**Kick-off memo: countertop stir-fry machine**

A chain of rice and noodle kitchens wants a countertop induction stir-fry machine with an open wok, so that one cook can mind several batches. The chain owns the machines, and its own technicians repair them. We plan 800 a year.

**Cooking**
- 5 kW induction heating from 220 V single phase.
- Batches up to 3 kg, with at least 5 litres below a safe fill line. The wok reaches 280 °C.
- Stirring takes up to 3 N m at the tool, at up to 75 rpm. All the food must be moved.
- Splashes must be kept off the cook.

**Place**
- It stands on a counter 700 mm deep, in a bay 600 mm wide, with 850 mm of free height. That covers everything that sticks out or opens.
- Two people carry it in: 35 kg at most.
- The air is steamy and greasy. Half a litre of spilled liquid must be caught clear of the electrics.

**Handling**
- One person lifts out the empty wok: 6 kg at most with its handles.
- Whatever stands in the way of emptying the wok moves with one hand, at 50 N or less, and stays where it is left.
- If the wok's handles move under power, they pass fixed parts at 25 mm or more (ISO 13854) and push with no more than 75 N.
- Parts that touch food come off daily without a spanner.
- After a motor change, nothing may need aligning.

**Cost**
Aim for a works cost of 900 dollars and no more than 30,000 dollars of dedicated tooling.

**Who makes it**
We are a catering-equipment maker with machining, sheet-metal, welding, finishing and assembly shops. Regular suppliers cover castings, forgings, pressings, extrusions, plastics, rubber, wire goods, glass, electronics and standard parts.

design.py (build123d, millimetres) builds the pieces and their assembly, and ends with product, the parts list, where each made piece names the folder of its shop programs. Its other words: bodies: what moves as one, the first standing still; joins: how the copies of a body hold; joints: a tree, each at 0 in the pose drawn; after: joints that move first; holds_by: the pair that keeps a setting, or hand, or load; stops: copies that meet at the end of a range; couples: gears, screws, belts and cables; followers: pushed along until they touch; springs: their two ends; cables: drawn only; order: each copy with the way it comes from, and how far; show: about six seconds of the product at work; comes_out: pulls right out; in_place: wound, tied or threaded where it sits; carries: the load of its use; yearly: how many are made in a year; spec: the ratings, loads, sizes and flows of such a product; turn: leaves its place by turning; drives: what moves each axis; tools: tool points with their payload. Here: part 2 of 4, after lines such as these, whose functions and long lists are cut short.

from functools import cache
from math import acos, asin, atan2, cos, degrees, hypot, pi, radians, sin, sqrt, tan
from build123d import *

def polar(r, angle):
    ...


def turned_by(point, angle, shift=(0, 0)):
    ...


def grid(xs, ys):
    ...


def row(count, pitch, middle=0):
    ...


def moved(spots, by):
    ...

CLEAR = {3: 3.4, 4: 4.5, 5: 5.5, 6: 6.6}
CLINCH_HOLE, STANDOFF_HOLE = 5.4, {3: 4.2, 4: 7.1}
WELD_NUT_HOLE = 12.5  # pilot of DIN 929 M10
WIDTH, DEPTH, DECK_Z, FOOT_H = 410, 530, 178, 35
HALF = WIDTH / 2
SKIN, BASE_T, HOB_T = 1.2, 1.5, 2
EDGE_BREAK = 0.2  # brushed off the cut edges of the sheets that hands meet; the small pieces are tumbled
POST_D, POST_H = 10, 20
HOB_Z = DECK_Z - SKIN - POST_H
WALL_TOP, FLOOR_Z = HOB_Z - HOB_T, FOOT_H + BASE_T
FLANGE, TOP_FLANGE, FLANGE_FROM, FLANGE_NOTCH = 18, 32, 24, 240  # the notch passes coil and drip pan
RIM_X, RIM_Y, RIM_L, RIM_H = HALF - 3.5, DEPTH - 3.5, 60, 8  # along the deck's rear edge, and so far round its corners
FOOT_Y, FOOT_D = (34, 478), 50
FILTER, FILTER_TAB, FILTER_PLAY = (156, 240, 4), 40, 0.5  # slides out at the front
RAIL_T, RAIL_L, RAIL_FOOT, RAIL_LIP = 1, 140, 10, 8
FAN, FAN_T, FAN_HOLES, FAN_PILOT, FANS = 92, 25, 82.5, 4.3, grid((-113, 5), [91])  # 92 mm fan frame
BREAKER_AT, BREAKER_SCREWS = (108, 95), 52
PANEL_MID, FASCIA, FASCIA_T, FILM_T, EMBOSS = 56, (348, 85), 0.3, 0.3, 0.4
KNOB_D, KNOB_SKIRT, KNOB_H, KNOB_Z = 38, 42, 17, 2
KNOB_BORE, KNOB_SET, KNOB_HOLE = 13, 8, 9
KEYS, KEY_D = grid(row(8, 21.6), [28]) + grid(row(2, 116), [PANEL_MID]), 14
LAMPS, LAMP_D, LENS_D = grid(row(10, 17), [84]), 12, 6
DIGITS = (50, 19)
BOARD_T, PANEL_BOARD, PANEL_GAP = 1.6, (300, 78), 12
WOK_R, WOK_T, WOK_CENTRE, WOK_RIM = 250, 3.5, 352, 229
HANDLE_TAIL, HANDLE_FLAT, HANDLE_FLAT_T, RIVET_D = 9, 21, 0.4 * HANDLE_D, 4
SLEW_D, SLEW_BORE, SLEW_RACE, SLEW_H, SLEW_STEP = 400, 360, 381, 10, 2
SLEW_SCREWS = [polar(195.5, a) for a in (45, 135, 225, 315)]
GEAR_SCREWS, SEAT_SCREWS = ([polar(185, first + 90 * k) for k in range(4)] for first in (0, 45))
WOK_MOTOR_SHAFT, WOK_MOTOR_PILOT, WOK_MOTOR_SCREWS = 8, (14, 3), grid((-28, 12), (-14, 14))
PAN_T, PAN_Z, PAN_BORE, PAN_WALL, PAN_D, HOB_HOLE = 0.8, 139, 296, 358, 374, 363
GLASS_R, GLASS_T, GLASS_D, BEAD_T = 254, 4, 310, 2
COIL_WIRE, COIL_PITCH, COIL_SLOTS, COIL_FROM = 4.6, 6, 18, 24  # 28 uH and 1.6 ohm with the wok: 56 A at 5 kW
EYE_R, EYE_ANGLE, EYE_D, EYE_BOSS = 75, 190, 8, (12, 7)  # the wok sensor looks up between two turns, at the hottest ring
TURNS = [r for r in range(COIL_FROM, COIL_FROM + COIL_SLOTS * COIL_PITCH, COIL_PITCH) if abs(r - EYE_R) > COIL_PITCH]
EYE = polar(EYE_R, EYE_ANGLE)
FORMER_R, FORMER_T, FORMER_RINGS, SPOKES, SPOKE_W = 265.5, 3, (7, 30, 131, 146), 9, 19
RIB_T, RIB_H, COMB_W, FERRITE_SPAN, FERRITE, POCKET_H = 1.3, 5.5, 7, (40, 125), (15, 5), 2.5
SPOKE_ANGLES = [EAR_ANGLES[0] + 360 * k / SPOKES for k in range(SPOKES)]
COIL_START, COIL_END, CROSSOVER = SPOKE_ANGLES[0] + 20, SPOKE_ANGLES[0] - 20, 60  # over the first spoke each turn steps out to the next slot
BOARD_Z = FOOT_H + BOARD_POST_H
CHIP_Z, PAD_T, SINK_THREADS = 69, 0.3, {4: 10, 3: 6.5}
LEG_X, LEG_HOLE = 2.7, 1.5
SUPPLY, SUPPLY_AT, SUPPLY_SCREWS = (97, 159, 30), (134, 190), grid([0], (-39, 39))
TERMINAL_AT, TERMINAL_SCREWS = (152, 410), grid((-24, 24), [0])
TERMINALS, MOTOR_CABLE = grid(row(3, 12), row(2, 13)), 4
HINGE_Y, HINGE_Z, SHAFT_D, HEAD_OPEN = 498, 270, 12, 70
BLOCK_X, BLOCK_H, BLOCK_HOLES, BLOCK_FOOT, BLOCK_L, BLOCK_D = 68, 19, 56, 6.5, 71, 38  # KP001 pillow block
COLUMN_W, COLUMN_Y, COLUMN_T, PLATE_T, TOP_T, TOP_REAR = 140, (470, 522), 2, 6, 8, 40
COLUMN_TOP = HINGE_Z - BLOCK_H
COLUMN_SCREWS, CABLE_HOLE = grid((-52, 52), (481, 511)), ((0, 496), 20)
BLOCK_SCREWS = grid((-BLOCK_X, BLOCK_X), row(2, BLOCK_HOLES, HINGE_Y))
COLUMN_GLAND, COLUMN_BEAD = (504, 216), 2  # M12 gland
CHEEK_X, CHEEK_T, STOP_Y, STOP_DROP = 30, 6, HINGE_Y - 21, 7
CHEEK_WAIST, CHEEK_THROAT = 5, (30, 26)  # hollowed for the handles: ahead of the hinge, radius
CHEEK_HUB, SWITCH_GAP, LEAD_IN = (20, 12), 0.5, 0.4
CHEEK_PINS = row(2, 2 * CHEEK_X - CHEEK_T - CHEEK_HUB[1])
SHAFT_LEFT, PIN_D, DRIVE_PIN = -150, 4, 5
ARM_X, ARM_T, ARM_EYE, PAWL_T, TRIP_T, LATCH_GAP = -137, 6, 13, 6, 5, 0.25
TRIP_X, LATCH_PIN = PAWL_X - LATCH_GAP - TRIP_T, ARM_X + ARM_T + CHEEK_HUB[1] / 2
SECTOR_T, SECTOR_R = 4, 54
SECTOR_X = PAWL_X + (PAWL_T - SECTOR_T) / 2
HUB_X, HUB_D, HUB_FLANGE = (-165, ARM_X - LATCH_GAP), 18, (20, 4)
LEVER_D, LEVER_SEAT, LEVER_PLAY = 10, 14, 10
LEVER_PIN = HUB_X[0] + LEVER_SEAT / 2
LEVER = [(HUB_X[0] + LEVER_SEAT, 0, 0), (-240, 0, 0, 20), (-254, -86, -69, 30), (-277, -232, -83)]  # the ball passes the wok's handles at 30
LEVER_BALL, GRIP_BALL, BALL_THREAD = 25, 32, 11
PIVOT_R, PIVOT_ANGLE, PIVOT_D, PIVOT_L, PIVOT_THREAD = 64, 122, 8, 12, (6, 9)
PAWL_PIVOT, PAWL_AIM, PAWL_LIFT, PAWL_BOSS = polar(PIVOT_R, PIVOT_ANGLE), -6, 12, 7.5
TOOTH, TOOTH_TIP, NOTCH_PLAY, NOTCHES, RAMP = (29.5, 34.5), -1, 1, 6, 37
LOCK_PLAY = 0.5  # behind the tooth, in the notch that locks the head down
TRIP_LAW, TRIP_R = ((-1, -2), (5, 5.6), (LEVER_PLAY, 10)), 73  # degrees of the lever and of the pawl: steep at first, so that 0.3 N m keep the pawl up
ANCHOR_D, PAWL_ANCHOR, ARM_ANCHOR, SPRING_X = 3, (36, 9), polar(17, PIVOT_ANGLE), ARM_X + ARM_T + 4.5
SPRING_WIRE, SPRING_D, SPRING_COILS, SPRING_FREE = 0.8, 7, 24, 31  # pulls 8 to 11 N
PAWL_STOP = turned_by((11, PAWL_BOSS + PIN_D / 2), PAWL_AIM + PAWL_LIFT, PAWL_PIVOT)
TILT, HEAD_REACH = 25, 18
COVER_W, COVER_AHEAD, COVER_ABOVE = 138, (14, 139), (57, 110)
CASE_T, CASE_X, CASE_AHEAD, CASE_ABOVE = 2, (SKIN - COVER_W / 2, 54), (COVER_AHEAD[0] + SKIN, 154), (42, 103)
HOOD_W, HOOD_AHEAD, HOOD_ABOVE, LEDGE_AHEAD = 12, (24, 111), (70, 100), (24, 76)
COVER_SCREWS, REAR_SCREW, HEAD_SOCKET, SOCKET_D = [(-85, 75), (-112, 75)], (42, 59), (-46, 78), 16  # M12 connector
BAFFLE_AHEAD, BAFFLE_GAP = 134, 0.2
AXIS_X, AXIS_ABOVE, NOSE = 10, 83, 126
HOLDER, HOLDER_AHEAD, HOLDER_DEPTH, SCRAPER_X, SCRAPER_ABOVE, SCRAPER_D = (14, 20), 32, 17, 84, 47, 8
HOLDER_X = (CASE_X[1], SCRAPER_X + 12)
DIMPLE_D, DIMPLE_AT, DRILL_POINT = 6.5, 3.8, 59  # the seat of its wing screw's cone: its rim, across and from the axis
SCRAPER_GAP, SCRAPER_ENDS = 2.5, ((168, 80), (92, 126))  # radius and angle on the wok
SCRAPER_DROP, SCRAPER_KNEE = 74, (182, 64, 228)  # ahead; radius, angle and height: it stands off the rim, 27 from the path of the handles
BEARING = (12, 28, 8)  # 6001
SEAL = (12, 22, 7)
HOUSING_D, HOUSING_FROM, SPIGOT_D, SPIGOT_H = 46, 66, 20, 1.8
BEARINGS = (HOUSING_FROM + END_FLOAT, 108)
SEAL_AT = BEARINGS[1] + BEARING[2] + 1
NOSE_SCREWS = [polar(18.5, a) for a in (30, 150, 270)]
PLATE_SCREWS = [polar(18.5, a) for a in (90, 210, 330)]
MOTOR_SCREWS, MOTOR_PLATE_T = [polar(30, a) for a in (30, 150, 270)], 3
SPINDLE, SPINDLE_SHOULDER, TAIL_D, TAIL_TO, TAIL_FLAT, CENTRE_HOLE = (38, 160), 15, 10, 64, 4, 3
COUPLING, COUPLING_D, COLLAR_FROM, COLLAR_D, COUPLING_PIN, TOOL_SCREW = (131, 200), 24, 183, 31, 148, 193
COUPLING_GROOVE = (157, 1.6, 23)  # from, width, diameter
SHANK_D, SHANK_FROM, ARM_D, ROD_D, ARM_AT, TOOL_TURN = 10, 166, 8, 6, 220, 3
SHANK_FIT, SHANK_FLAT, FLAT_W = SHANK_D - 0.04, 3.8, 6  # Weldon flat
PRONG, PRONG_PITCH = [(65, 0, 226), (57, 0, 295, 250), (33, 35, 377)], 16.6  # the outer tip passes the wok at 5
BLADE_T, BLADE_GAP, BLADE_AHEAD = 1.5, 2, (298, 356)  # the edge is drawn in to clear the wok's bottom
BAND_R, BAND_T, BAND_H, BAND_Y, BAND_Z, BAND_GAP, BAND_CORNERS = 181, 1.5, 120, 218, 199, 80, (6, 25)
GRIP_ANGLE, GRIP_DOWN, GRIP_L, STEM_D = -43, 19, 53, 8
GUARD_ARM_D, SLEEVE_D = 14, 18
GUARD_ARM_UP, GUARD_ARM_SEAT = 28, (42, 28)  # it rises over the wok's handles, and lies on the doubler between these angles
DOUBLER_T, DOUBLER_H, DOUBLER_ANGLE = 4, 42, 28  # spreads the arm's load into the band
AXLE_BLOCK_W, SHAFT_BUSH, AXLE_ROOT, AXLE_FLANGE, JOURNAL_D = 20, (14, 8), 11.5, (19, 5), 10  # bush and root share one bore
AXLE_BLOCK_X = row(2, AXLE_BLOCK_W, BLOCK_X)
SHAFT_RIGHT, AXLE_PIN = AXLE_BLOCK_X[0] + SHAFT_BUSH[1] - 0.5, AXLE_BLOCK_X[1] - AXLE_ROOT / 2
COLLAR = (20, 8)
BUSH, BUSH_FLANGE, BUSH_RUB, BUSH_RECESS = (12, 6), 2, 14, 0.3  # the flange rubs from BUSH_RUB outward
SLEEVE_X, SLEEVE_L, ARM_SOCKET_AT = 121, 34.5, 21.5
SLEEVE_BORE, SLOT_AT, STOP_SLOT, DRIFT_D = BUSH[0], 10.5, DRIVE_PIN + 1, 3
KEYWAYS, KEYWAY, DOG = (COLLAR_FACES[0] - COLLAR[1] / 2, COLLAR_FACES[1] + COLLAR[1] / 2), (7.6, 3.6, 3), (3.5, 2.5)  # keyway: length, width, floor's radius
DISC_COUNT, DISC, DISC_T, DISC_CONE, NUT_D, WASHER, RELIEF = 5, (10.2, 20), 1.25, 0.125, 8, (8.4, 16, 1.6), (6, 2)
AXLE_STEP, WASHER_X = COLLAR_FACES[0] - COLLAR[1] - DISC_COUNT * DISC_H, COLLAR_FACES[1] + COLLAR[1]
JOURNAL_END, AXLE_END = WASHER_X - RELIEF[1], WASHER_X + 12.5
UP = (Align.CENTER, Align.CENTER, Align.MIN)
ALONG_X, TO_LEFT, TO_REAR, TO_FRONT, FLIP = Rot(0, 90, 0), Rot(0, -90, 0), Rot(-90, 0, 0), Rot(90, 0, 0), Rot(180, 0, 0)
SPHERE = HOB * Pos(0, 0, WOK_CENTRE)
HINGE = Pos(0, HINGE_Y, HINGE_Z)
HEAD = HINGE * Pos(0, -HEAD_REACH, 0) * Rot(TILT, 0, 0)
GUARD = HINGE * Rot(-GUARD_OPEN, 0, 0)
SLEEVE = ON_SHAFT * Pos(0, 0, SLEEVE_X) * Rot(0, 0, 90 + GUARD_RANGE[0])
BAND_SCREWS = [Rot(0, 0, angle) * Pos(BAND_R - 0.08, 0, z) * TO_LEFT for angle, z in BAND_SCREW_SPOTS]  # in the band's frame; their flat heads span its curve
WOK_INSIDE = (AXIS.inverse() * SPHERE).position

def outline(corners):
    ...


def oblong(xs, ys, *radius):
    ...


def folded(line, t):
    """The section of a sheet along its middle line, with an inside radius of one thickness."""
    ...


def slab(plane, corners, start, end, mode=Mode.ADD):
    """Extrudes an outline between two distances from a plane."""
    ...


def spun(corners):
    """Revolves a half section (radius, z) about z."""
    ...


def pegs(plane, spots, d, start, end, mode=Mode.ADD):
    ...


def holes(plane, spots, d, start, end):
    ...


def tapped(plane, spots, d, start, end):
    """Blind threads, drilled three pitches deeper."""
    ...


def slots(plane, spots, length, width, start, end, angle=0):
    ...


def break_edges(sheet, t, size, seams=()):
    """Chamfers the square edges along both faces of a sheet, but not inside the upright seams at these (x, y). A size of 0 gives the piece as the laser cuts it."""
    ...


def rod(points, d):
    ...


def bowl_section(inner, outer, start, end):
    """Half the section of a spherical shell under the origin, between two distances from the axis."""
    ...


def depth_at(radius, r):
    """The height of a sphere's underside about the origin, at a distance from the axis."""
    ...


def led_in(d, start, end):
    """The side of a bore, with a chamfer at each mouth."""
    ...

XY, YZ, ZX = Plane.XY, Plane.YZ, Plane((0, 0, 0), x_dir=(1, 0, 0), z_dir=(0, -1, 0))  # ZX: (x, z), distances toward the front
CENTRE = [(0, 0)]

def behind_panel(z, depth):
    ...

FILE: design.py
# ================================================================ Column and hinge
def make_column():
    x, y = (COLUMN_W - COLUMN_T) / 2, COLUMN_Y[0] + COLUMN_T / 2
    with BuildPart() as column:
        slab(XY, folded([(-x, COLUMN_Y[1]), (-x, y), (x, y), (x, COLUMN_Y[1])], COLUMN_T), DECK_Z, COLUMN_TOP - TOP_T)
        holes(YZ, [COLUMN_GLAND], 12.2, -COLUMN_W, 0)
    return column.part


COLUMN_INSIDE = row(2, COLUMN_W - 2 * COLUMN_T)


def make_column_back():
    with BuildPart() as back:
        slab(ZX, oblong(COLUMN_INSIDE, (DECK_Z, COLUMN_TOP - TOP_T)), -COLUMN_Y[1], COLUMN_T - COLUMN_Y[1])
    return back.part


def make_column_foot():
    through = (DECK_Z, DECK_Z + PLATE_T)
    with BuildPart() as foot:
        slab(XY, oblong(COLUMN_INSIDE, (COLUMN_Y[0] + COLUMN_T, COLUMN_Y[1] - COLUMN_T), 4), *through)
        slab(XY, oblong((-34, 34), row(2, 32, CABLE_HOLE[0][1]), 8), *through, Mode.SUBTRACT)
        holes(XY, COLUMN_SCREWS, 6, *through)
    return foot.part


def make_column_top():
    through, edge, ear = (COLUMN_TOP - TOP_T, COLUMN_TOP), AXLE_BLOCK_X[1], HINGE_Y - BLOCK_L / 2
    front, rear, notch = COLUMN_Y[0] - 1, HINGE_Y + TOP_REAR, AXLE_BLOCK_X[0] - 1
    with BuildPart() as top:
        slab(XY, [(edge, ear, 3), (edge, rear, 3), (SECTOR_X - 8, rear, 3), (SECTOR_X - 8, HINGE_Y + 10, 3), (-edge, HINGE_Y + 10, 6), (-edge, ear, 3),
                  (-notch, ear, 3), (6 - notch, front, 3), (notch - 6, front, 3), (notch, ear, 3)], *through)
        holes(XY, BLOCK_SCREWS + [(-CHEEK_X, STOP_Y)], 6, *through)
        holes(XY, [(CHEEK_X, STOP_Y)], 8, *through)
    return top.part


def make_latch_sector():
    """The first notch is square on both flanks: it locks the head down against the stirrer until the lever lifts the pawl. The others are a ratchet that catches the raised head."""
    flank, toe, foot = TOOTH[0] - NOTCH_PLAY, TOOTH[1] + 0.2, (15, TOP_REAR - 2)
    lock = oblong((flank, TOOTH[1] + LOCK_PLAY), (TOOTH_TIP, 10))
    ratchet = [(flank, 10), (flank, TOOTH_TIP), (toe, TOOTH_TIP), turned_by((10, 0), RAMP, (toe, TOOTH_TIP))]
    with BuildPart() as sector:
        with BuildSketch(YZ):
            with BuildLine():
                Polyline(polar(SECTOR_R, 102), (-4, 18), (foot[0], 8), *grid(foot, [-BLOCK_H]), polar(SECTOR_R, 10))
                RadiusArc(polar(SECTOR_R, 10), polar(SECTOR_R, 102), -SECTOR_R)
            make_face()
        extrude(amount=SECTOR_T, dir=(1, 0, 0))
        for k, notch in enumerate([lock] + [ratchet] * (NOTCHES - 1)):
            slab(YZ, [turned_by(turned_by(p, PAWL_AIM, PAWL_PIVOT), -HEAD_OPEN * k / (NOTCHES - 1)) for p in notch], 0, SECTOR_T, Mode.SUBTRACT)
    return sector.part


def make_pawl():
    """Its spring holds its tooth on the notch's floor; the tooth's flanks stand square to the line from its pivot, so no load lifts it."""
    left, right = TOOTH
    with BuildPart() as pawl:
        slab(YZ, [(-PAWL_BOSS, PAWL_BOSS, 7), (-PAWL_BOSS, -PAWL_BOSS, 7), (3.5, -PAWL_BOSS, 7), (12, -1), (22, 3.5), (left, 4.5), (left, TOOTH_TIP), (right, TOOTH_TIP),
                  (right, 4.5), (43, 4.5, 2), (50, 18, 2), (44, 21, 2), (39, 14, 3), (28, 13, 3), (17, PAWL_BOSS, 3)], 0, PAWL_T)
        holes(YZ, CENTRE, PIVOT_D, 0, PAWL_T)
        holes(YZ, [PAWL_ANCHOR], ANCHOR_D, 0, PAWL_T)
    return pawl.part


ANCHORS = [Vector(SPRING_X, *spot) for spot in (ARM_ANCHOR, turned_by(PAWL_ANCHOR, PAWL_AIM, PAWL_PIVOT))]
SPRING_WAY = (ANCHORS[1] - ANCHORS[0]).normalized()
SPRING_L = round((ANCHORS[1] - ANCHORS[0]).length - ANCHOR_D, 1)
SPRING = HINGE * Plane((ANCHORS[0] + ANCHORS[1] - SPRING_WAY * SPRING_L) / 2, z_dir=SPRING_WAY).location


def make_pawl_spring():
    """Hooked into the necks of two pins."""
    with BuildPart() as spring:
        spun(oblong((SPRING_D / 2 - SPRING_WIRE, SPRING_D / 2), (0, SPRING_L)))
    return spring.part


def make_latch_arm():
    with BuildPart() as arm:
        with BuildSketch(YZ):
            Circle(ARM_EYE)
            SlotArc(Edge.make_line((0, 0), PAWL_PIVOT), 2 * PAWL_BOSS)
            SlotArc(Edge.make_line(PAWL_PIVOT, PAWL_STOP), 12)
        extrude(amount=ARM_T, dir=(1, 0, 0))
        holes(YZ, CENTRE, SHAFT_D + 0.6, 0, ARM_T)
        holes(YZ, [PAWL_PIVOT], PIVOT_THREAD[0], 0, ARM_T)
        holes(YZ, [PAWL_STOP], PIN_D, 0, ARM_T)
        holes(YZ, [ARM_ANCHOR], ANCHOR_D, 0, ARM_T)
    return arm.part


def make_trip_arm():
    """Its slot takes the pawl's screw, whose head keeps the lever on the shaft. Its greased cam runs under the pawl's anchor pin."""
    track = Edge.make_three_point_arc(*(turned_by(turned_by(PAWL_ANCHOR, PAWL_AIM + lift, PAWL_PIVOT), turn) for turn, lift in TRIP_LAW))
    cam = [track @ s + (track.arc_center - track @ s).normalized() * (ANCHOR_D / 2) for s in (0, 0.5, 1.15)]
    rear, front = PIVOT_ANGLE - 9, PIVOT_ANGLE + LEVER_PLAY + 8
    spare = degrees(0.1 / PIVOT_R)
    with BuildPart() as arm:
        with BuildSketch(YZ):
            with BuildLine():
                Line(polar(ARM_EYE, 10), cam[0])
                ThreePointArc(*cam)
                Line(cam[2], polar(TRIP_R, rear))
                RadiusArc(polar(TRIP_R, rear), polar(TRIP_R, front), -TRIP_R)
                Polyline(polar(TRIP_R, front), polar(ARM_EYE, 210), polar(ARM_EYE, 10))
            make_face()
            Circle(ARM_EYE)
            SlotArc(Edge.make_circle(PIVOT_R, start_angle=PIVOT_ANGLE + spare, end_angle=PIVOT_ANGLE + LEVER_PLAY - spare), PIVOT_D + 0.2, mode=Mode.SUBTRACT)
        extrude(amount=TRIP_T, dir=(1, 0, 0))
        holes(YZ, CENTRE, HUB_D + 0.1, 0, TRIP_T)
    return arm.part


SHAFT_FIT, JOURNAL_FIT = SHAFT_D - 0.04, JOURNAL_D - 0.07
SHAFT_PINS = (LATCH_PIN, *CHEEK_PINS)


def make_hinge_shaft():
    """Lies along z; x points down in the machine. It is hardened, so all that turns with it is pinned to it."""
    r = SHAFT_FIT / 2
    with BuildPart() as shaft:
        spun([(0, SHAFT_LEFT), (r - 0.5, SHAFT_LEFT), (r, SHAFT_LEFT + 0.5), (r, SHAFT_RIGHT - 0.5), (r - 0.5, SHAFT_RIGHT), (0, SHAFT_RIGHT)])
        holes(ZX, grid([0], SHAFT_PINS), DRIVE_PIN, -r, r)
    return shaft.part


HUB_FLOOR = SHAFT_LEFT - 1


def make_lever_hub():
    """Its wide bore is greased, and runs on the shaft's end."""
    (left, right), (flange, width), seat = HUB_X, HUB_FLANGE, LEVER_D + 0.1
    cone = (SHAFT_D - seat) / 2 / tan(radians(DRILL_POINT))
    bore = led_in(seat, left, right)[:2] + [(seat / 2, HUB_FLOOR - cone), (SHAFT_D / 2, HUB_FLOOR)] + led_in(SHAFT_D, left, right)[2:]
    with BuildPart() as hub:
        spun([(flange / 2, left), (flange / 2, left + width), (HUB_D / 2, left + width), (HUB_D / 2, right - 0.5), (HUB_D / 2 - 0.5, right), *bore[::-1]])
        holes(ZX, [(0, LEVER_PIN)], DRIVE_PIN, -HUB_D, HUB_D)
    return hub.part


def make_lever():
    with BuildPart() as lever:
        rod(LEVER, LEVER_D)
        holes(ZX, [(LEVER_PIN, 0)], DRIVE_PIN, -LEVER_D, LEVER_D)
    return lever.part


def make_cheek_hub():
    d, width = CHEEK_HUB
    with BuildPart() as hub:
        spun([*led_in(SHAFT_D, *row(2, width)), (d / 2, width / 2), (d / 2, -width / 2)])
        holes(ZX, CENTRE, DRIVE_PIN, -d, d)
    return hub.part


def make_cheek():
    """Its foot stands on the stop screw; its tail lands on the column when the head is up."""
    head = lambda ahead, above: turned_by((-ahead, above), TILT, (-HEAD_REACH, 0))
    floor, (throat, radius) = CASE_ABOVE[0], CHEEK_THROAT
    nose = head(70, floor - CHEEK_WAIST)
    hollow = (-throat, nose[1] - (throat + nose[0]) * tan(radians(TILT)), radius)
    tail = [turned_by((y, -BLOCK_H), HEAD_OPEN) for y in (18, 30)]
    with BuildPart() as cheek:
        slab(YZ, [head(22, floor), head(70, floor), (*nose, 2), hollow, (-throat, -STOP_DROP), (-14, -STOP_DROP), (-9, -12, 4), (8, -12, 8), *tail, (20, 26, 4), (*head(2, floor - 3), 10)],
             -CHEEK_T / 2, CHEEK_T / 2)
        holes(YZ, CENTRE, SHAFT_D + 0.6, -CHEEK_T, CHEEK_T)
    return cheek.part


# ================================================================ Head
def make_head_case():
    t, (floor, top), rear = CASE_T, CASE_ABOVE, -CASE_AHEAD[0]
    left, right = CASE_X[0] + t / 2, CASE_X[1] - t / 2
    with BuildPart() as case:
        slab(ZX, folded([(left, top), (left, floor + t / 2), (right, floor + t / 2), (right, top)], t), CASE_AHEAD[0] + 3 * t, CASE_AHEAD[1])
        slab(XY, folded([(right, rear - 10), (right, rear - t / 2), (REAR_SCREW[0] - 7, rear - t / 2)], t), REAR_SCREW[1] - 9, REAR_SCREW[1] + 9)
        holes(YZ, COVER_SCREWS, CLINCH_HOLE, CASE_X[0], CASE_X[0] + t)
        holes(ZX, [REAR_SCREW], CLINCH_HOLE, CASE_AHEAD[0], CASE_AHEAD[0] + t)
    return case.part


def make_nose_plate():
    t, y, top = CASE_T, -NOSE - CASE_T / 2, CASE_ABOVE[1] - CASE_T / 2
    inside = (CASE_X[0] + t, CASE_X[1] - t)
    with BuildPart() as nose:
        slab(YZ, folded([(y, top - 10), (y, top), (-CASE_AHEAD[1], top)], t), *inside)
        slab(ZX, [(inside[0], top - 10), (inside[0], CASE_ABOVE[0] + t, 3), (inside[1], CASE_ABOVE[0] + t, 3), (inside[1], top - 10)], NOSE, NOSE + t)
        holes(ZX, [(AXIS_X, AXIS_ABOVE)], SPIGOT_D + 0.2, NOSE, NOSE + t)
        holes(ZX, moved(NOSE_SCREWS, (AXIS_X, AXIS_ABOVE)), CLEAR[4], NOSE, NOSE + t)
    return nose.part


def make_head_baffle():
    """Shuts the room between case and cover against the wok's steam, in front and underneath."""
    inside, floor, top = COVER_W / 2 - SKIN - BAFFLE_GAP, COVER_ABOVE[0] + SKIN / 2, COVER_ABOVE[1] - SKIN - BAFFLE_GAP
    y = -BAFFLE_AHEAD - SKIN / 2
    with BuildPart() as baffle:
        slab(YZ, folded([(y, floor + 10), (y, floor), (-CASE_AHEAD[0] - 1, floor)], SKIN), CASE_X[1], inside)
        slab(ZX, [(CASE_X[1], floor + 10), (inside, floor + 10), (inside, top, 1.2), (-inside, top, 1.2), (-inside, CASE_ABOVE[1]), (CASE_X[1], CASE_ABOVE[1])], BAFFLE_AHEAD, BAFFLE_AHEAD + SKIN)
    return baffle.part


def make_head_cover(edge=EDGE_BREAK):
    x, (low, top), (rear, front), bend = (COVER_W - SKIN) / 2, COVER_ABOVE, COVER_AHEAD, 2 * SKIN + 0.6
    with BuildPart() as cover:
        slab(ZX, folded([(-x, low), (-x, top - SKIN / 2), (x, top - SKIN / 2), (x, low)], SKIN), rear + bend, front)
        slab(YZ, folded([(-rear - 10, top - SKIN / 2), (-rear - SKIN / 2, top - SKIN / 2), (-rear - SKIN / 2, CASE_ABOVE[0])], SKIN), bend - COVER_W / 2, COVER_W / 2 - bend)
        slab(ZX, oblong(row(2, COVER_W - 2 * SKIN - 0.4), (CASE_ABOVE[0], top - bend)), rear, rear + SKIN)
        for side in (-x, x):
            slab(YZ, oblong((-front, -rear), (low, top - bend)), side - SKIN / 2, side + SKIN / 2)
        slab(ZX, folded([(x, low + 5), (x, low - 2), (COVER_W / 2 + HOOD_W, low - 2)], SKIN), *LEDGE_AHEAD)
        break_edges(cover, SKIN, edge, grid(row(2, COVER_W - 2 * SKIN), [-rear - SKIN]))
        slots(YZ, grid(row(6, 11, -sum(HOOD_AHEAD) / 2), [sum(HOOD_ABOVE) / 2 + 2]), 16, 4, x - SKIN, x + SKIN, 90)
        holes(YZ, COVER_SCREWS, CLEAR[4], -COVER_W, 0)
        holes(ZX, [REAR_SCREW], CLEAR[4], rear, rear + SKIN)
        holes(ZX, [HEAD_SOCKET], SOCKET_D + 0.2, rear, rear + SKIN)
    return cover.part


def make_vent_hood():
    """Open underneath: the motor breathes, and oil stays out."""
    root, x, bend = COVER_W / 2, COVER_W / 2 + HOOD_W - SKIN / 2, 2 * SKIN + 0.6
    (rear, front), (low, top) = HOOD_AHEAD, HOOD_ABOVE
    with BuildPart() as hood:
        slab(XY, folded([(root, -rear - SKIN / 2), (x, -rear - SKIN / 2), (x, SKIN / 2 - front), (root, SKIN / 2 - front)], SKIN), low, top - bend)
        slab(ZX, folded([(x, top - 10), (x, top - SKIN / 2), (root, top - SKIN / 2)], SKIN), rear + bend, front - bend)
        slab(XY, oblong((root, root + HOOD_W - bend), (-front, -rear)), top - SKIN, top)
        for y in (rear, front - SKIN):
            slab(ZX, oblong((root, root + HOOD_W - bend), (low, top - SKIN - 0.2)), y, y + SKIN)
    return hood.part


HOUSING_THREAD = 10
HOUSING_BORE = [(BEARING[1] / 2 + 0.5, HOUSING_FROM), (BEARING[1] / 2, HOUSING_FROM + 0.5), (BEARING[1] / 2, SEAL_AT - 1), (SEAL[1] / 2 + 0.5, SEAL_AT - 1),
                (SEAL[1] / 2, SEAL_AT - 0.2), (SEAL[1] / 2, SEAL_AT + SEAL[2])]
HOUSING_MOUTH = 16


def make_bearing_housing():
    r, end = HOUSING_D / 2, NOSE + SPIGOT_H
    with BuildPart() as housing:
        spun([*HOUSING_BORE, (HOUSING_MOUTH / 2, SEAL_AT + SEAL[2]), (HOUSING_MOUTH / 2, end), (SPIGOT_D / 2 - 0.4, end), (SPIGOT_D / 2, end - 0.4), (SPIGOT_D / 2, NOSE),
              (r, NOSE), (r, HOUSING_FROM + 0.5), (r - 0.5, HOUSING_FROM)])
        tapped(XY, NOSE_SCREWS, 4, NOSE, NOSE - HOUSING_THREAD)
        tapped(XY, PLATE_SCREWS, 4, HOUSING_FROM, HOUSING_FROM + HOUSING_THREAD)
    return housing.part


def make_motor_plate():
    with BuildPart() as plate:
        with BuildSketch():
            Circle(HOUSING_D / 2 + 2)
            for spot in MOTOR_SCREWS:
                SlotArc(Edge.make_line((0, 0), spot), 14)
        extrude(amount=MOTOR_PLATE_T)
        holes(XY, CENTRE, BEARING[1] - 4, 0, MOTOR_PLATE_T)
        holes(XY, PLATE_SCREWS, CLEAR[4], 0, MOTOR_PLATE_T)
        holes(XY, MOTOR_SCREWS, CLEAR[5], 0, MOTOR_PLATE_T)
    return plate.part


SEAT_R, TAIL_R, NOSE_R = BEARING[0] / 2 + 0.005, TAIL_D / 2 - 0.02, BEARING[0] / 2 - 0.015
SPINDLE_TAIL = [(TAIL_R - 0.5, SPINDLE[0]), (TAIL_R, SPINDLE[0] + 0.5), (TAIL_R, TAIL_TO), (SEAT_R - 0.5, TAIL_TO), (SEAT_R, TAIL_TO + 1),
                (SEAT_R, BEARINGS[0] + BEARING[2]), (SPINDLE_SHOULDER / 2, BEARINGS[0] + BEARING[2])]
SPINDLE_NOSE = [(NOSE_R - 0.6, SPINDLE[1]), (NOSE_R, SPINDLE[1] - 1.5), (NOSE_R, SEAL_AT + SEAL[2] + 3), (SEAT_R, SEAL_AT + SEAL[2] + 2), (SEAT_R, BEARINGS[1]), (SPINDLE_SHOULDER / 2, BEARINGS[1])]


def make_spindle():
    with BuildPart() as spindle:
        spun([(0, SPINDLE[0]), *SPINDLE_TAIL, *SPINDLE_NOSE[::-1], (CENTRE_HOLE / 2, SPINDLE[1]), (0, SPINDLE[1] - CENTRE_HOLE / 2)])
        slab(XY, oblong((-TAIL_D, TAIL_D), (TAIL_FLAT - 0.03, TAIL_D)), SPINDLE[0], TAIL_TO - 2, Mode.SUBTRACT)
        holes(YZ, [(0, COUPLING_PIN)], PIN_D, -BEARING[0], BEARING[0])
    return spindle.part


COUPLING_SECTION = [(COUPLING_D / 2 - 0.5, COUPLING[0]), (COUPLING_D / 2, COUPLING[0] + 0.5), (COUPLING_D / 2, COLLAR_FROM), (COLLAR_D / 2 - 1.5, COLLAR_FROM),
                    (COLLAR_D / 2, COLLAR_FROM + 1.5), (COLLAR_D / 2, COUPLING[1])]

def make_coupling():
    """Spindle and shank both seat on the floors of their bores."""
    back, front = COUPLING
    with BuildPart() as coupling:
        spun([*COUPLING_SECTION, *led_in(SHANK_D, back, front)[:1:-1], (SHANK_D / 2, SHANK_FROM), (0, SHANK_FROM),
              (0, SPINDLE[1]), (BEARING[0] / 2, SPINDLE[1]), *led_in(BEARING[0], back, front)[1::-1]])
        start, width, d = COUPLING_GROOVE
        revolve(Plane.XZ * outline(oblong((d / 2, COUPLING_D), (start, start + width))), Axis.Z, mode=Mode.SUBTRACT)
        holes(YZ, [(0, COUPLING_PIN)], PIN_D, -COUPLING_D, COUPLING_D)
        holes(YZ, [(0, TOOL_SCREW)], 6, -COLLAR_D, 0)
    return coupling.part


SHANK_TIP = [(SHANK_FIT / 2 - 0.8, SHANK_FROM), (SHANK_FIT / 2, SHANK_FROM + 0.8)]


def make_shank():
    end = ARM_AT - ARM_D / 2
    with BuildPart() as shank:
        spun([(0, SHANK_FROM), *SHANK_TIP, (SHANK_FIT / 2, end), (0, end)])
        slab(XY, oblong((-SHANK_D, -SHANK_FLAT), (-SHANK_D, SHANK_D)), *row(2, FLAT_W, TOOL_SCREW), Mode.SUBTRACT)
    return shank.part


def short_of(point, toward, gap):
    """The point moved a little toward another: where a rod ends on the side of the next."""
    return tuple(Vector(point) + (Vector(toward) - Vector(point)).normalized() * gap)


def prong(shift):
    return [(x, y + shift, *rest) for x, y, *rest in PRONG]


CROSS_ARM = [short_of(PRONG[0], (10, 0, ARM_AT), ROD_D / 2), (10, 0, ARM_AT, 12), (-10, 0, ARM_AT, 12), (-128, 0, 262, 12), (-112, 0, 306, 60), (-97, 0, 332)]
INNER_PRONG = [short_of(PRONG[0], PRONG[1][:3], ROD_D / 2), *PRONG[1:]]
FORK_BOW = [*prong(-1.5 * PRONG_PITCH)[:0:-1], *((*prong(side * PRONG_PITCH)[0], 9) for side in (-1.5, 1.5)), *prong(1.5 * PRONG_PITCH)[1:]]


def make_cross_arm():
    with BuildPart() as arm:
        rod(CROSS_ARM, ARM_D)
    return arm.part


def make_fork_bow():
    with BuildPart() as bow:
        rod(FORK_BOW, ROD_D)
    return bow.part


def make_prong():
    with BuildPart() as tine:
        rod(INNER_PRONG, ROD_D)
    return tine.part


def make_blade():
    """Its outer edge is the arc that the wok's bottom leaves it."""
    r, off = WOK_R - WOK_T - BLADE_GAP, hypot(WOK_INSIDE.X, WOK_INSIDE.Y)
    heel, toe = ((off - sqrt(r * r - (z - WOK_INSIDE.Z) ** 2), z) for z in BLADE_AHEAD)
    with BuildPart() as blade:
        with BuildSketch(ZX.offset(-ARM_D / 2)):
            with BuildLine():
                FilletPolyline(heel, (-74, 314), (-78, toe[1]), toe, radius=8)
                RadiusArc(toe, heel, -r)
            make_face()
        extrude(amount=BLADE_T, dir=(0, 1, 0))
    return blade.part


def make_scraper_holder():
    """Lies along z. The scraper seats on the floor of its hole."""
    mouth = -HOLDER[1] / 2
    with BuildPart() as holder:
        slab(XY, oblong(row(2, HOLDER[0]), row(2, HOLDER[1])), *HOLDER_X)
        with Locations(Pos(0, mouth, SCRAPER_X) * TO_FRONT):
            CounterSinkHole(SCRAPER_D / 2 + 0.05, SCRAPER_D / 2 + 0.5, HOLDER_DEPTH, 90)
        holes(XY, CENTRE, 8, SCRAPER_X, HOLDER_X[1])
    return holder.part


def scraper_path():
    """In the head's frame: out of the holder, down to the wok, and along a great circle of its wall."""
    r = WOK_R - WOK_T - SCRAPER_GAP - SCRAPER_D / 2
    top, low = (Vector(*polar(out, angle), depth_at(r, out)) for out, angle in SCRAPER_ENDS)
    corner = (top + low).normalized() * (r / cos(radians(top.get_angle(low)) / 2))
    out, angle, z = SCRAPER_KNEE
    spots = (Vector(*polar(out, angle), z - WOK_CENTRE), top + (top - corner).normalized() * 10, corner, low + (low - corner).normalized() * 3)
    knee, heel, corner, toe = (tuple((HEAD.inverse() * SPHERE * Pos(p)).position) for p in spots)
    return [(SCRAPER_X, HOLDER_DEPTH - HOLDER[1] / 2 - HOLDER_AHEAD, SCRAPER_ABOVE), (SCRAPER_X, -SCRAPER_DROP, SCRAPER_ABOVE, 14), (*knee, 14), (*heel, 14), (*corner, r), toe]


SCRAPER, DIMPLE = scraper_path(), Pos(SCRAPER_X + DIMPLE_AT, -HOLDER_AHEAD, SCRAPER_ABOVE) * ALONG_X


def make_scraper():
    """Sweeps the wok's wall, which turns past it, from radius 168, short of the fill line, down to where the blade takes over. It is hardened, and springs aside before it bends."""
    with BuildPart() as scraper:
        rod(SCRAPER, SCRAPER_D)
        holes(Plane(DIMPLE), CENTRE, DIMPLE_D, 0, SCRAPER_D)
        with Locations(DIMPLE * FLIP):
            Cone(DIMPLE_D / 2, 0, DIMPLE_D / 2 / tan(radians(DRILL_POINT)), align=UP, mode=Mode.SUBTRACT)
    return scraper.part


# ================================================================ Guard
def make_guard_band():
    """It hangs on one arm by two wing screws, and is set true under its own weight."""
    with BuildPart() as band:
        revolve(Plane.XZ.rotated((0, 0, 90 + BAND_GAP / 2)) * outline(oblong((BAND_R, BAND_R + BAND_T), (0, BAND_H))), Axis.Z, 360 - BAND_GAP)
        break_edges(band, BAND_T, EDGE_BREAK)
        for side in (-1, 1):
            for z, way, r in zip((0, BAND_H), (-1, 1), BAND_CORNERS):
                out = (*polar(1, 90 - side * (BAND_GAP / 2 + degrees(asin(r / BAND_R)))), 0)
                corner = [(-1, 0), (r, 0, r), (r, -r - 1), (r + 5, -r - 1), (r + 5, 5), (-1, 5)]
                slab(Plane((0, 0, z), x_dir=(-out[1], out[0], 0), z_dir=out), [(side * c[0], way * c[1], *c[2:]) for c in corner], BAND_R - 5, BAND_R + 5, Mode.SUBTRACT)
        for spot in BAND_SCREWS:
            holes(Plane(spot), CENTRE, CLEAR[6], -5, 5)
    return band.part


DOUBLER_FROM = 90 - BAND_GAP / 2 - 1 - DOUBLER_ANGLE
SOCKET_FLOOR = SLEEVE_BORE / 2 + 0.5


def guard_arm_path():
    """In the guard's frame: out of the sleeve, up over the handles, and round the doubler."""
    r, (first, last) = BAND_R + BAND_T + DOUBLER_T + GUARD_ARM_D / 2, GUARD_ARM_SEAT
    beside = lambda angle, out, along=0: (*turned_by((out, along), angle, (0, BAND_Y - HINGE_Y)), GUARD_ARM_UP)
    elbow = beside(first, r, 14)
    root = short_of((SLEEVE_X + ARM_SOCKET_AT, 0, 0), elbow, SOCKET_FLOOR)
    return [root, (*elbow, 20), (*beside((first + last) / 2, r / cos(radians(first - last) / 2)), r), beside(last, r, -3)]


GUARD_ARM = guard_arm_path()
ARM_WAY = Vector(GUARD_ARM[1][:3]) - Vector(GUARD_ARM[0])


def make_guard_doubler():
    """Welded to the arm; two wing screws draw the band against it."""
    r = BAND_R + BAND_T
    with BuildPart() as doubler:
        revolve(Plane.XZ.rotated((0, 0, DOUBLER_FROM)) * outline(oblong((r, r + DOUBLER_T), (0, DOUBLER_H))), Axis.Z, DOUBLER_ANGLE)
        for spot in BAND_SCREWS:
            holes(Plane(Pos(0, 0, DOUBLER_H - BAND_H) * spot), CENTRE, 6, -8, 0)
    return doubler.part


def make_guard_arm():
    with BuildPart() as arm:
        rod(GUARD_ARM, GUARD_ARM_D)
    return arm.part


ARM_SOCKET = SLEEVE.inverse() * GUARD * Plane((SLEEVE_X + ARM_SOCKET_AT, 0, 0), z_dir=ARM_WAY).location
SLOT_END = (STOP_SLOT - DRIVE_PIN) / 2


def make_guard_sleeve():
    """The axle's pin lies flat on the slot's floor when the guard is shut, and in its round end when it is open, past centre; then it can be drifted out."""
    with BuildPart() as sleeve:
        spun([*led_in(SLEEVE_BORE, 0, SLEEVE_L), (SLEEVE_D / 2, SLEEVE_L), (SLEEVE_D / 2, 0)])
        slots(ZX, [(SLOT_END + SLEEVE_D / 2, SLOT_AT)], SLEEVE_D + STOP_SLOT, STOP_SLOT, -SLEEVE_D, DRIVE_PIN / 2)
        holes(ZX, [(0, SLOT_AT)], DRIFT_D, 0, SLEEVE_D)
        holes(Plane(ARM_SOCKET), CENTRE, GUARD_ARM_D, SOCKET_FLOOR, SLEEVE_D)
        with Locations(ARM_SOCKET * Pos(0, 0, SOCKET_FLOOR) * FLIP):
            Cone(GUARD_ARM_D / 2, 0, GUARD_ARM_D / 2 / tan(radians(DRILL_POINT)), align=UP, mode=Mode.SUBTRACT)
    return sleeve.part


BUSH_BORE = JOURNAL_D + 0.03  # the press closes it to size
BUSH_SHANK = [(BUSH[0] / 2 - 0.3, BUSH[1]), (BUSH[0] / 2 + 0.02, BUSH[1] - 1), (BUSH[0] / 2 + 0.02, 0), (COLLAR[0] / 2, 0), (COLLAR[0] / 2, -BUSH_FLANGE)]


def make_bush():
    """Bearing and friction face in one; the recess in its flange holds food-grade grease."""
    floor = BUSH_RECESS - BUSH_FLANGE
    with BuildPart() as bush:
        spun([*BUSH_SHANK, (BUSH_RUB / 2, -BUSH_FLANGE), (BUSH_RUB / 2, floor), (BUSH_BORE / 2, floor), (BUSH_BORE / 2, BUSH[1])])
    return bush.part


def axle_block_blank():
    half, toe, waist, foot = AXLE_BLOCK_W / 2, BLOCK_L / 2 - 1, BLOCK_D / 2, BLOCK_FOOT - BLOCK_H
    with BuildPart() as blank:
        slab(YZ, [(-toe, -BLOCK_H, 1), (toe, -BLOCK_H, 1), (toe, foot, 1), (waist, foot, 3), (waist, 0), (-waist, 0), (-waist, foot, 3), (-toe, foot, 1)], -half, half)
        pegs(YZ, CENTRE, BLOCK_D, -half, half)
    return blank.part


def make_axle_block():
    """It has the pillow block's outline. The bush for the head's shaft is pressed in from the left, the guard's axle from the right."""
    blank, (left, right) = axle_block_blank(), row(2, AXLE_BLOCK_W)
    with BuildPart() as block:
        add(blank)
        revolve(Plane(ALONG_X * TO_FRONT) * outline([(0, left), *led_in(SHAFT_BUSH[0], left, right), (0, right)]), Axis.X, mode=Mode.SUBTRACT)
        holes(XY, grid([0], row(2, BLOCK_HOLES)), CLEAR[6], -BLOCK_H, 0)
        holes(ZX, [(AXLE_PIN - BLOCK_X, 0)], DRIVE_PIN, -BLOCK_D, BLOCK_D)
    return block.part


ROOT_FIT, ROOT_END = SHAFT_BUSH[0] + 0.03, AXLE_BLOCK_X[1] - AXLE_ROOT
AXLE_PINS = (AXLE_PIN, SLEEVE_X + SLOT_AT)
AXLE_TIP = [(NUT_D / 2 - 0.8, AXLE_END), (NUT_D / 2, AXLE_END - 0.8), (NUT_D / 2, JOURNAL_END + RELIEF[1])]
AXLE_NECK = [(SHAFT_D / 2, AXLE_STEP), *grid((SHAFT_D / 2, AXLE_FLANGE[0] / 2), [AXLE_BLOCK_X[1] + AXLE_FLANGE[1]]), (AXLE_FLANGE[0] / 2, AXLE_BLOCK_X[1])]


def make_guard_axle():
    """Lies along z; x points down in the machine. The discs bear on its shoulder and are guided on its journal, however far the nut is slackened."""
    root, j, (length, width, floor) = ROOT_FIT / 2, JOURNAL_FIT / 2, KEYWAY
    with BuildPart() as axle:
        spun([(0, AXLE_END - CENTRE_HOLE / 2), (CENTRE_HOLE / 2, AXLE_END), *AXLE_TIP, (RELIEF[0] / 2, JOURNAL_END + RELIEF[1]), (RELIEF[0] / 2, JOURNAL_END),
              (j - 0.3, JOURNAL_END), (j, JOURNAL_END - 0.3), (j, AXLE_STEP), *AXLE_NECK, (root, AXLE_BLOCK_X[1]), (root, ROOT_END + 0.5), (root - 0.5, ROOT_END), (0, ROOT_END)])
        holes(ZX, grid([0], AXLE_PINS), DRIVE_PIN, -root, root)
        slots(YZ, grid([0], KEYWAYS), length, width, -root, -floor, 90)
    return axle.part


def make_collar():
    """A friction face for the guard. Its screw's dog runs in a keyway, so it can slide under the springs but not turn."""
    r, width = COLLAR[0] / 2, COLLAR[1]
    with BuildPart() as collar:
        spun([(r, 0), (r, width - 0.5), (r - 0.5, width), *led_in(JOURNAL_D, 0, width)[::-1]])
        holes(YZ, [(0, width / 2)], 5, -r, 0)
    return collar.part


def make_grip_stem():
    with BuildPart() as stem:
        pegs(XY, CENTRE, STEM_D, 0, GRIP_L)
    return stem.part


# ================================================================ Bought parts
def ring(bore, d, height, start=0):
    with BuildPart() as part:
        spun(oblong((bore / 2, d / 2), (start, start + height)))
    return part.part


def hexagon(flats, start, end):
    slab(XY, [polar(flats / sqrt(3), 60 * k) for k in range(6)], start, end)


HEADS = {"ISO7045": {3: (5.6, 2.4), 4: (8, 3.1), 5: (9.5, 3.7)}, "ISO7380": {4: (7.6, 2.2), 5: (9.5, 2.75)}, "ISO4762": {4: (7, 4), 5: (8.5, 5), 6: (10, 6)}}
KEY = {"ISO7380": {4: 2.5, 5: 3}, "ISO4762": {4: 3, 5: 4, 6: 5}, "ISO4026": {4: 2}, "ISO10642": {4: 2.5}}


@cache
def screw(kind, d, length):
    with BuildPart() as part:
        spun([(0, 0), (d / 2, 0), (d / 2, 0.12 * d - length), (0.39 * d, -length), (0, -length)])
        top = 0
        if kind == "ISO4017":
            hexagon(10, 0, 4)
        elif kind == "ISO10642":
            spun([(0, 0), (1.12 * d, 0), (d / 2, -0.62 * d), (0, -0.62 * d)])
        elif kind in HEADS:
            across, top = HEADS[kind][d]
            spun([(0, 0), (across / 2, 0), (across / 2, top, top * {"ISO7045": 0.55, "ISO7380": 0.85, "ISO4762": 0.1}[kind]), (0, top)])
        if kind in KEY:
            slab(XY, [polar(KEY[kind][d] / sqrt(3), 60 * k) for k in range(6)], top - 0.45 * d, top, Mode.SUBTRACT)
        elif kind == "ISO7045":
            for a, b in ((d, 0.2 * d), (0.2 * d, d)):
                slab(XY, oblong(row(2, a), row(2, b)), 0.4 * top, top, Mode.SUBTRACT)
    return part.part


@cache
def nut(d, flats, height):
    with BuildPart() as part:
        hexagon(flats, 0, height)
        holes(XY, CENTRE, d, 0, height)
    return part.part


def make_fan_screw():
    with BuildPart() as part:
        spun([(0, 4), (4.55, 4, 2.2), (4.55, 0), (2.4, 0), (2.4, -5.7), (0.5, -9.5), (0, -9.5)])
        for a, b in ((5, 1), (1, 5)):
            slab(XY, oblong(row(2, a), row(2, b)), 1.6, 4, Mode.SUBTRACT)
    return part.part


def wing_screw(d, length, point, span, height, cone=0):
    """With a dog point, which may end in a cone; the wings lie along x."""
    tip = [(point / 2, cone - length)] + [(point / 2 - cone * tan(radians(DRILL_POINT)), -length)] * (cone > 0)
    with BuildPart() as part:
        spun([(0, 0.45 * height), (0.7 * d, 0.45 * height), (0.9 * d, 0), (d / 2, 0), (d / 2, 2 - length), (point / 2, 2 - length), *tip, (0, -length)])
        wing = [(0.5 * d, 0), (0.85 * d, 0), (span / 2, 0.5 * height, 3), (span / 2, height, 3), (0.25 * span, height, 3), (0.5 * d, 0.4 * height)]
        for side in (-1, 1):
            slab(ZX, [(side * x, *rest) for x, *rest in wing], -1, 1)
    return part.part


def make_weld_nut():
    with BuildPart() as part:
        hexagon(17, 0, 8)
        pegs(XY, CENTRE, WELD_NUT_HOLE - 0.1, -1.15, 0)
        holes(XY, CENTRE, 10, -1.15, 8)
    return part.part


def anchor_pin(length):
    """Its neck is at the origin, 2 from its free end."""
    r = ANCHOR_D / 2
    with BuildPart() as pin:
        spun([(0, -2), (r, -2), (r, -0.5), (r / 2, -0.5), (r / 2, 0.5), (r, 0.5), (r, length - 2), (0, length - 2)])
    return pin.part


def make_clinch_nut():
    with BuildPart() as part:
        spun([(2, -0.9), (CLINCH_HOLE / 2, -0.9), (CLINCH_HOLE / 2, 0), (3.95, 0), (3.95, 2), (2, 2)])
    return part.part


def peg(d, height):
    with BuildPart() as part:
        pegs(XY, CENTRE, d, 0, height)
    return part.part


def make_weld_post():
    with BuildPart() as post:
        pegs(XY, CENTRE, POST_D, 0, POST_H)
        holes(XY, CENTRE, 5, 0, 14)
    return post.part


def grommet(wall):
    r, neck = CABLE_HOLE[1] / 2, -wall
    with BuildPart() as part:
        spun([(r - 2, 2), (r + 2.5, 2, 1), (r + 2.5, 0), (r, 0), (r, neck), (r + 1, neck), (r, neck - 2), (r - 2, neck - 2)])
    return part.part


def make_column_bead():
    x, (front, rear), out = COLUMN_W / 2, COLUMN_Y, COLUMN_BEAD
    with BuildPart() as bead:
        slab(XY, oblong((-x - out, x + out), (front - out, RIM_Y - SKIN / 2), 2 * COLUMN_T), 0, out)  # it fills the slit before the deck's rim
        slab(XY, [(-x, front, 2 * COLUMN_T), (x, front, 2 * COLUMN_T), (x, rear), (-x, rear)], 0, out, Mode.SUBTRACT)
    return bead.part


def make_seam_bead():
    """Gunned in all round, between the deck's lips, the hob plate's edge and the walls' top bends, and into the notches at their ends."""
    bend, notch, inside = 2 * SKIN, WALL_TOP - 3, HALF - SKIN
    with BuildPart() as bead:
        slab(XY, oblong((-inside, inside), (SKIN, DEPTH - SKIN)), WALL_TOP, HOB_Z)
        slab(XY, oblong(row(2, WIDTH - 4), (2, DEPTH - 2), 3), WALL_TOP, HOB_Z, Mode.SUBTRACT)
        slab(YZ, oblong((DEPTH - bend + 0.5, DEPTH), (WALL_TOP - bend + 0.5, WALL_TOP)), -HALF, HALF)
        holes(YZ, [(DEPTH - bend, WALL_TOP - bend)], 2 * bend, -HALF, HALF)
        for side in (-1, 1):
            slab(ZX, oblong((side * (HALF - bend + 0.5), side * HALF), (WALL_TOP - bend + 0.5, WALL_TOP)), FLANGE + 1 - DEPTH, -FLANGE_FROM)
            holes(ZX, [(side * (HALF - bend), WALL_TOP - bend)], 2 * bend, FLANGE + 1 - DEPTH, -FLANGE_FROM)
            front = [(behind_panel(notch, SKIN), notch), (FLANGE_FROM, notch), (FLANGE_FROM, WALL_TOP), (FLANGE_FROM - 1.5, WALL_TOP)]
            back = [(DEPTH - FLANGE - 1, notch), (DEPTH - SKIN, notch), (DEPTH - SKIN, WALL_TOP - SKIN, SKIN), (DEPTH - FLANGE, WALL_TOP - SKIN), (DEPTH - FLANGE, WALL_TOP), (DEPTH - FLANGE - 1, WALL_TOP)]
            for plug in (front, back):
                slab(YZ, plug, side * (HALF - bend), side * HALF)
    return bead.part


def make_knob_seal():
    r, bore, face = KNOB_HOLE / 2, 3.25, FASCIA_T + FILM_T
    with BuildPart() as seal:
        spun([(bore, face + 0.7), (r + 1.5, face + 0.7), (r + 1.5, face), (r, face), (r, -SKIN), (r + 0.5, -SKIN), (r, -SKIN - 1), (bore, -SKIN - 1)])
    return seal.part


PLUG_TAIL = (-32, 0, 21)


def make_head_socket():
    with BuildPart() as socket:
        pegs(XY, CENTRE, SOCKET_D, -8, 0)
        hexagon(19, 0, 3)
        pegs(XY, CENTRE, 12, 3, 12)
    return socket.part


def make_head_plug():
    tail, _, axis = PLUG_TAIL
    with BuildPart() as plug:
        spun([(0, 12.5), (6, 12.5), (6, 4), (7.5, 4), (7.5, 15), (6.5, 15), (6.5, axis + 6, 2), (0, axis + 6)])
        pegs(YZ, [(0, axis)], 10, tail, 0)
    return plug.part


def make_foot():
    with BuildPart() as foot:
        spun([(0, 0), (FOOT_D / 2 - 1, 0), (FOOT_D / 2, 1.5), (FOOT_D / 2, 3.5), (9, 17, 3), (6, 17), (6, 26), (5, 27), (5, 52), (0, 52)])
    return foot.part


def ball_knob(d, stem):
    """Its origin is the end of the rod in it."""
    with BuildPart() as ball:
        with Locations((0, 0, 0.44 * d - BALL_THREAD)):
            Sphere(d / 2)
        split(bisect_by=XY.offset(-BALL_THREAD))
        holes(XY, CENTRE, stem, -BALL_THREAD, 0)
    return ball.part


def make_rivet():
    grip = WOK_T + HANDLE_FLAT_T
    with BuildPart() as rivet:
        spun([(0, 2.4), (3.5, 2.4, 2.2), (3.5, 0), (RIVET_D / 2, 0), (RIVET_D / 2, -grip), (3.5, -grip), (3.5, -grip - 2.4, 2.2), (0, -grip - 2.4)])
    return rivet.part


def gland(thread, flats, bore, length):
    with BuildPart() as part:
        pegs(XY, CENTRE, thread, -8, 0)
        hexagon(flats, 0, 3.5)
        spun([(0, 3.5), (thread / 2, 3.5), (thread / 2, 5.5), (0.55 * flats, 5.5), (0.55 * flats, length - 5), (thread / 2, length), (0, length)])
        holes(XY, CENTRE, bore, -8, length)
    return part.part


def make_stop_button():
    with BuildPart() as button:
        spun([(0, -36), (10, -36), (10, -12), (11, -12), (11, 0), (14.5, 0), (14.5, 6), (10, 6), (10, 12), (19, 12), (19, 22, 7), (0, 22)])
    return button.part


def make_fan():
    with BuildPart() as fan:
        slab(XY, oblong(row(2, FAN), row(2, FAN), 5), 0, FAN_T)
        holes(XY, CENTRE, FAN - 4, 0, FAN_T)
        holes(XY, grid(row(2, FAN_HOLES), row(2, FAN_HOLES)), FAN_PILOT, 0, FAN_T)
        pegs(XY, CENTRE, 34, 0, FAN_T - 2)
        with Locations([Rot(0, 0, 90 * k) * Pos(30, 0, 0) for k in range(4)]):
            Box(30, 4, 3, align=UP)
        with Locations([Rot(0, 0, 360 * k / 7) * Pos(28, 0, 13) * Rot(40, 0, 0) for k in range(7)]):
            Box(28, 20, 1.2)
    return fan.part


def make_breaker():
    with BuildPart() as breaker:
        slab(XY, oblong(row(2, 38), row(2, 64), 2), -48, 0)
        slab(XY, oblong(row(2, 28), row(2, 30), 1), 0, 3)
        slab(XY, oblong(row(2, 24), (2, 9), 2), 3, 12)
        holes(XY, grid([0], row(2, BREAKER_SCREWS)), 3, -8, 0)
    return breaker.part


def make_filter():
    width, length, t = FILTER
    with BuildPart() as mesh:
        slab(XY, oblong(row(2, width), row(2, length), 4), 0, t)
        chamfer(mesh.edges().group_by(Axis.Z)[0], RAIL_T)
        slab(XY, oblong(row(2, 128), row(2, 216)), 1, t, Mode.SUBTRACT)
        slots(XY, grid([0], row(26, 8)), 124, 5, 0, t)
        slab(YZ, folded([(2 - length / 2, t / 2), (-length / 2 - FILTER_TAB, t / 2), (-length / 2 - FILTER_TAB, -6)], 1), -FILTER_TAB / 2, FILTER_TAB / 2)
    return mesh.part


def make_supply():
    with BuildPart() as supply:
        slab(XY, oblong(row(2, SUPPLY[0]), row(2, SUPPLY[1])), 0, SUPPLY[2])
        slab(XY, oblong(row(2, SUPPLY[0]), (SUPPLY[1] / 2 - 14, SUPPLY[1])), 16, SUPPLY[2], Mode.SUBTRACT)
        holes(XY, grid(row(7, 11), row(10, 12, -7)), 6, SUPPLY[2] - 1, SUPPLY[2])
        holes(XY, SUPPLY_SCREWS, 3, 0, 4)
    return supply.part


def make_terminal_block():
    with BuildPart() as block:
        slab(XY, oblong(row(2, 60), row(2, 26), 3), 0, 5)
        slab(XY, oblong(row(2, 38), row(2, 26)), 5, 22)
        holes(XY, TERMINALS, 7, 18, 22)
        holes(XY, TERMINAL_SCREWS, CLEAR[4], 0, 5)
    return block.part


def power_chip(width, high, low, legs):
    """Its back lies on the heat sink's face at x = 0, and its formed legs pass through the board; the origin is its screw hole."""
    top = BOARD_Z + BOARD_T - CHIP_Z
    with BuildPart() as chip:
        slab(YZ, oblong(row(2, width), (low, high)), 0, 5 + PAD_T)
        for x, y in legs:
            slab(ZX, folded([(LEG_X, low), (LEG_X, low - 2), (x, top + 2), (x, top - BOARD_T - 1)], 0.6), *row(2, 1.2, -y))
        holes(YZ, CENTRE, CLEAR[3], 0, 6)
    return chip.part


def make_lug_sensor():
    with BuildPart() as lug:
        pegs(XY, CENTRE, 7, 0, 1)
        slab(XY, oblong((-16, -3), row(2, 4)), 0, 1)
        slab(XY, oblong((-16, -6), row(2, 4)), 1, 4)
        holes(XY, CENTRE, CLEAR[3], 0, 1)
    return lug.part


def make_key():
    top = PANEL_GAP + FASCIA_T + EMBOSS - 0.1
    with BuildPart() as key:
        slab(XY, oblong(row(2, 12), row(2, 12)), 0, 4)
        spun([(0, 4), (2, 4), (2, 7), (KEY_D / 2 - 1, 7), (KEY_D / 2 - 1, top, 0.8), (0, top)])
    return key.part


def make_lens():
    with BuildPart() as lens:
        spun([(0, -SKIN - 1.2), (4, -SKIN - 1.2), (4, -SKIN), (LENS_D / 2 - 0.1, -SKIN), (LENS_D / 2 - 0.1, 0), (0, 0)])
    return lens.part


def make_digits():
    with BuildPart() as digits:
        slab(XY, oblong(row(2, DIGITS[0]), row(2, DIGITS[1])), PANEL_GAP - 8.2, PANEL_GAP - 0.2)
        for y in row(2, 15.24):
            slab(XY, oblong(row(2, 15.2), row(2, 2.5, y)), 0, PANEL_GAP - 8.2)
    return digits.part


def make_encoder():
    with BuildPart() as encoder:
        slab(XY, oblong(row(2, 12), row(2, 12)), 0, 6.5)
        pegs(XY, CENTRE, 7, 6.5, PANEL_GAP + 1.5)
        holes(XY, CENTRE, 6, 2, PANEL_GAP + 1.5)
    return encoder.part


def make_encoder_shaft():
    top = PANEL_GAP + KNOB_Z + KNOB_BORE - 1
    with BuildPart() as shaft:
        pegs(XY, CENTRE, 5.95, 2, top)
        slab(XY, oblong((-4, 4), (-4, -1.5)), top - 9, top, Mode.SUBTRACT)
    return shaft.part


def make_glass():
    z, outer = PAN_Z + BEAD_T - WOK_CENTRE, GLASS_R + GLASS_T
    knee, heel = (sqrt(GLASS_R ** 2 - (z + GLASS_T) ** 2), z + GLASS_T), (sqrt(outer ** 2 - z * z), z)
    with BuildPart() as glass:
        with BuildSketch(Plane.XZ):
            with BuildLine():
                RadiusArc((0, -GLASS_R), knee, -GLASS_R)
                Polyline(knee, (GLASS_D / 2, z + GLASS_T), (GLASS_D / 2, z), heel)
                RadiusArc(heel, (0, -outer), outer)
                Line((0, -outer), (0, -GLASS_R))
            make_face()
        revolve(axis=Axis.Z)
    return glass.part


def make_mica():
    with BuildPart() as mica:
        revolve(Plane.XZ * bowl_section(GLASS_R + GLASS_T, GLASS_R + GLASS_T + 0.5, 12, FORMER_RINGS[2]), Axis.Z)
        holes(XY, [EYE], EYE_D, -2 * GLASS_R, 0)
    return mica.part


def make_winding():
    """One litz wire: each turn lies in its slot, and steps out to the next over the spoke without a comb."""
    spot = lambda r, angle: Vector(*polar(r, angle), depth_at(FORMER_R - COIL_WIRE / 2, r))
    onward = lambda angle: Vector(*polar(1, angle + 90), 0)
    leave, enter = row(2, CROSSOVER, SPOKE_ANGLES[0])
    edges = []
    for r, following in zip(TURNS, [*TURNS[1:], None]):
        edges.append(Edge.make_three_point_arc(spot(r, COIL_START if r == TURNS[0] else enter), spot(r, SPOKE_ANGLES[0] + 180), spot(r, leave if following else COIL_END)))
        if following:
            step = [spot(r + (following - r) * (1 - cos(pi * k / 6)) / 2, leave + CROSSOVER * k / 6) for k in range(7)]
            edges.append(Edge.make_spline(step, [onward(leave), onward(enter)]))
    path = Wire(edges)
    with BuildPart() as winding:
        with BuildSketch(Plane(path @ 0, z_dir=path % 0)) as section:
            Circle(COIL_WIRE / 2)
        sweep(section.sketch, path)
    return winding.part


SENSOR_END = -10


def make_wok_sensor():
    """Its shoulder lies under the former's boss; it sees the wok through the glass."""
    with BuildPart() as sensor:
        pegs(XY, CENTRE, EYE_D, 0, EYE_BOSS[1] + RIB_H - 2)
        pegs(XY, CENTRE, EYE_D + 3, SENSOR_END, 0)
    return sensor.part


def make_slew_outer():
    with BuildPart() as outer:
        spun(oblong((SLEW_RACE / 2, SLEW_D / 2), (0, SLEW_H - SLEW_STEP)))
        holes(XY, SLEW_SCREWS, 4, 0, SLEW_H)
    return outer.part


def make_slew_inner():
    with BuildPart() as inner:
        spun(oblong((SLEW_BORE / 2, SLEW_RACE / 2 - 0.04), (SLEW_STEP, SLEW_H)))
        holes(XY, GEAR_SCREWS + SEAT_SCREWS, 4, 0, SLEW_H)
    return inner.part


def make_wok_motor():
    with BuildPart() as motor:
        slab(XY, oblong((-40, 18), row(2, 40), 4), -34, 0)
        pegs(XY, CENTRE, WOK_MOTOR_PILOT[0], 0, WOK_MOTOR_PILOT[1])
        pegs(YZ, [(0, -18)], 31, -97, -40)
        holes(XY, CENTRE, WOK_MOTOR_SHAFT, -24, WOK_MOTOR_PILOT[1])
        holes(XY, WOK_MOTOR_SCREWS, 4, -9, 0)
    return motor.part


def make_wok_motor_shaft():
    with BuildPart() as shaft:
        pegs(XY, CENTRE, WOK_MOTOR_SHAFT - 0.04, -24, 16)
        slab(XY, oblong((3, 5), (-4, 4)), 4, 16, Mode.SUBTRACT)
    return shaft.part


GEARBOX = (27, HOUSING_FROM - MOTOR_PLATE_T - 3)
WORM_AT = (-19, 43)


def make_stirrer_motor():
    face = HOUSING_FROM - MOTOR_PLATE_T
    with BuildPart() as motor:
        pegs(XY, CENTRE, 44, *GEARBOX)
        pegs(YZ, [WORM_AT], 20, -20, 19)
        pegs(YZ, [WORM_AT], 36, -73, -17)
        pegs(XY, MOTOR_SCREWS, 11, face - 13, face)
        for spot in MOTOR_SCREWS:
            slab(XY, [turned_by(p, degrees(atan2(spot[1], spot[0]))) for p in oblong((18, 29), (-4, 4))], face - 13, GEARBOX[1])
        holes(XY, CENTRE, 18, *GEARBOX)
        holes(XY, CENTRE, 29, *row(2, 12.1, WORM_AT[1]))
        holes(XY, MOTOR_SCREWS, 5, face - 10, face)
    return motor.part
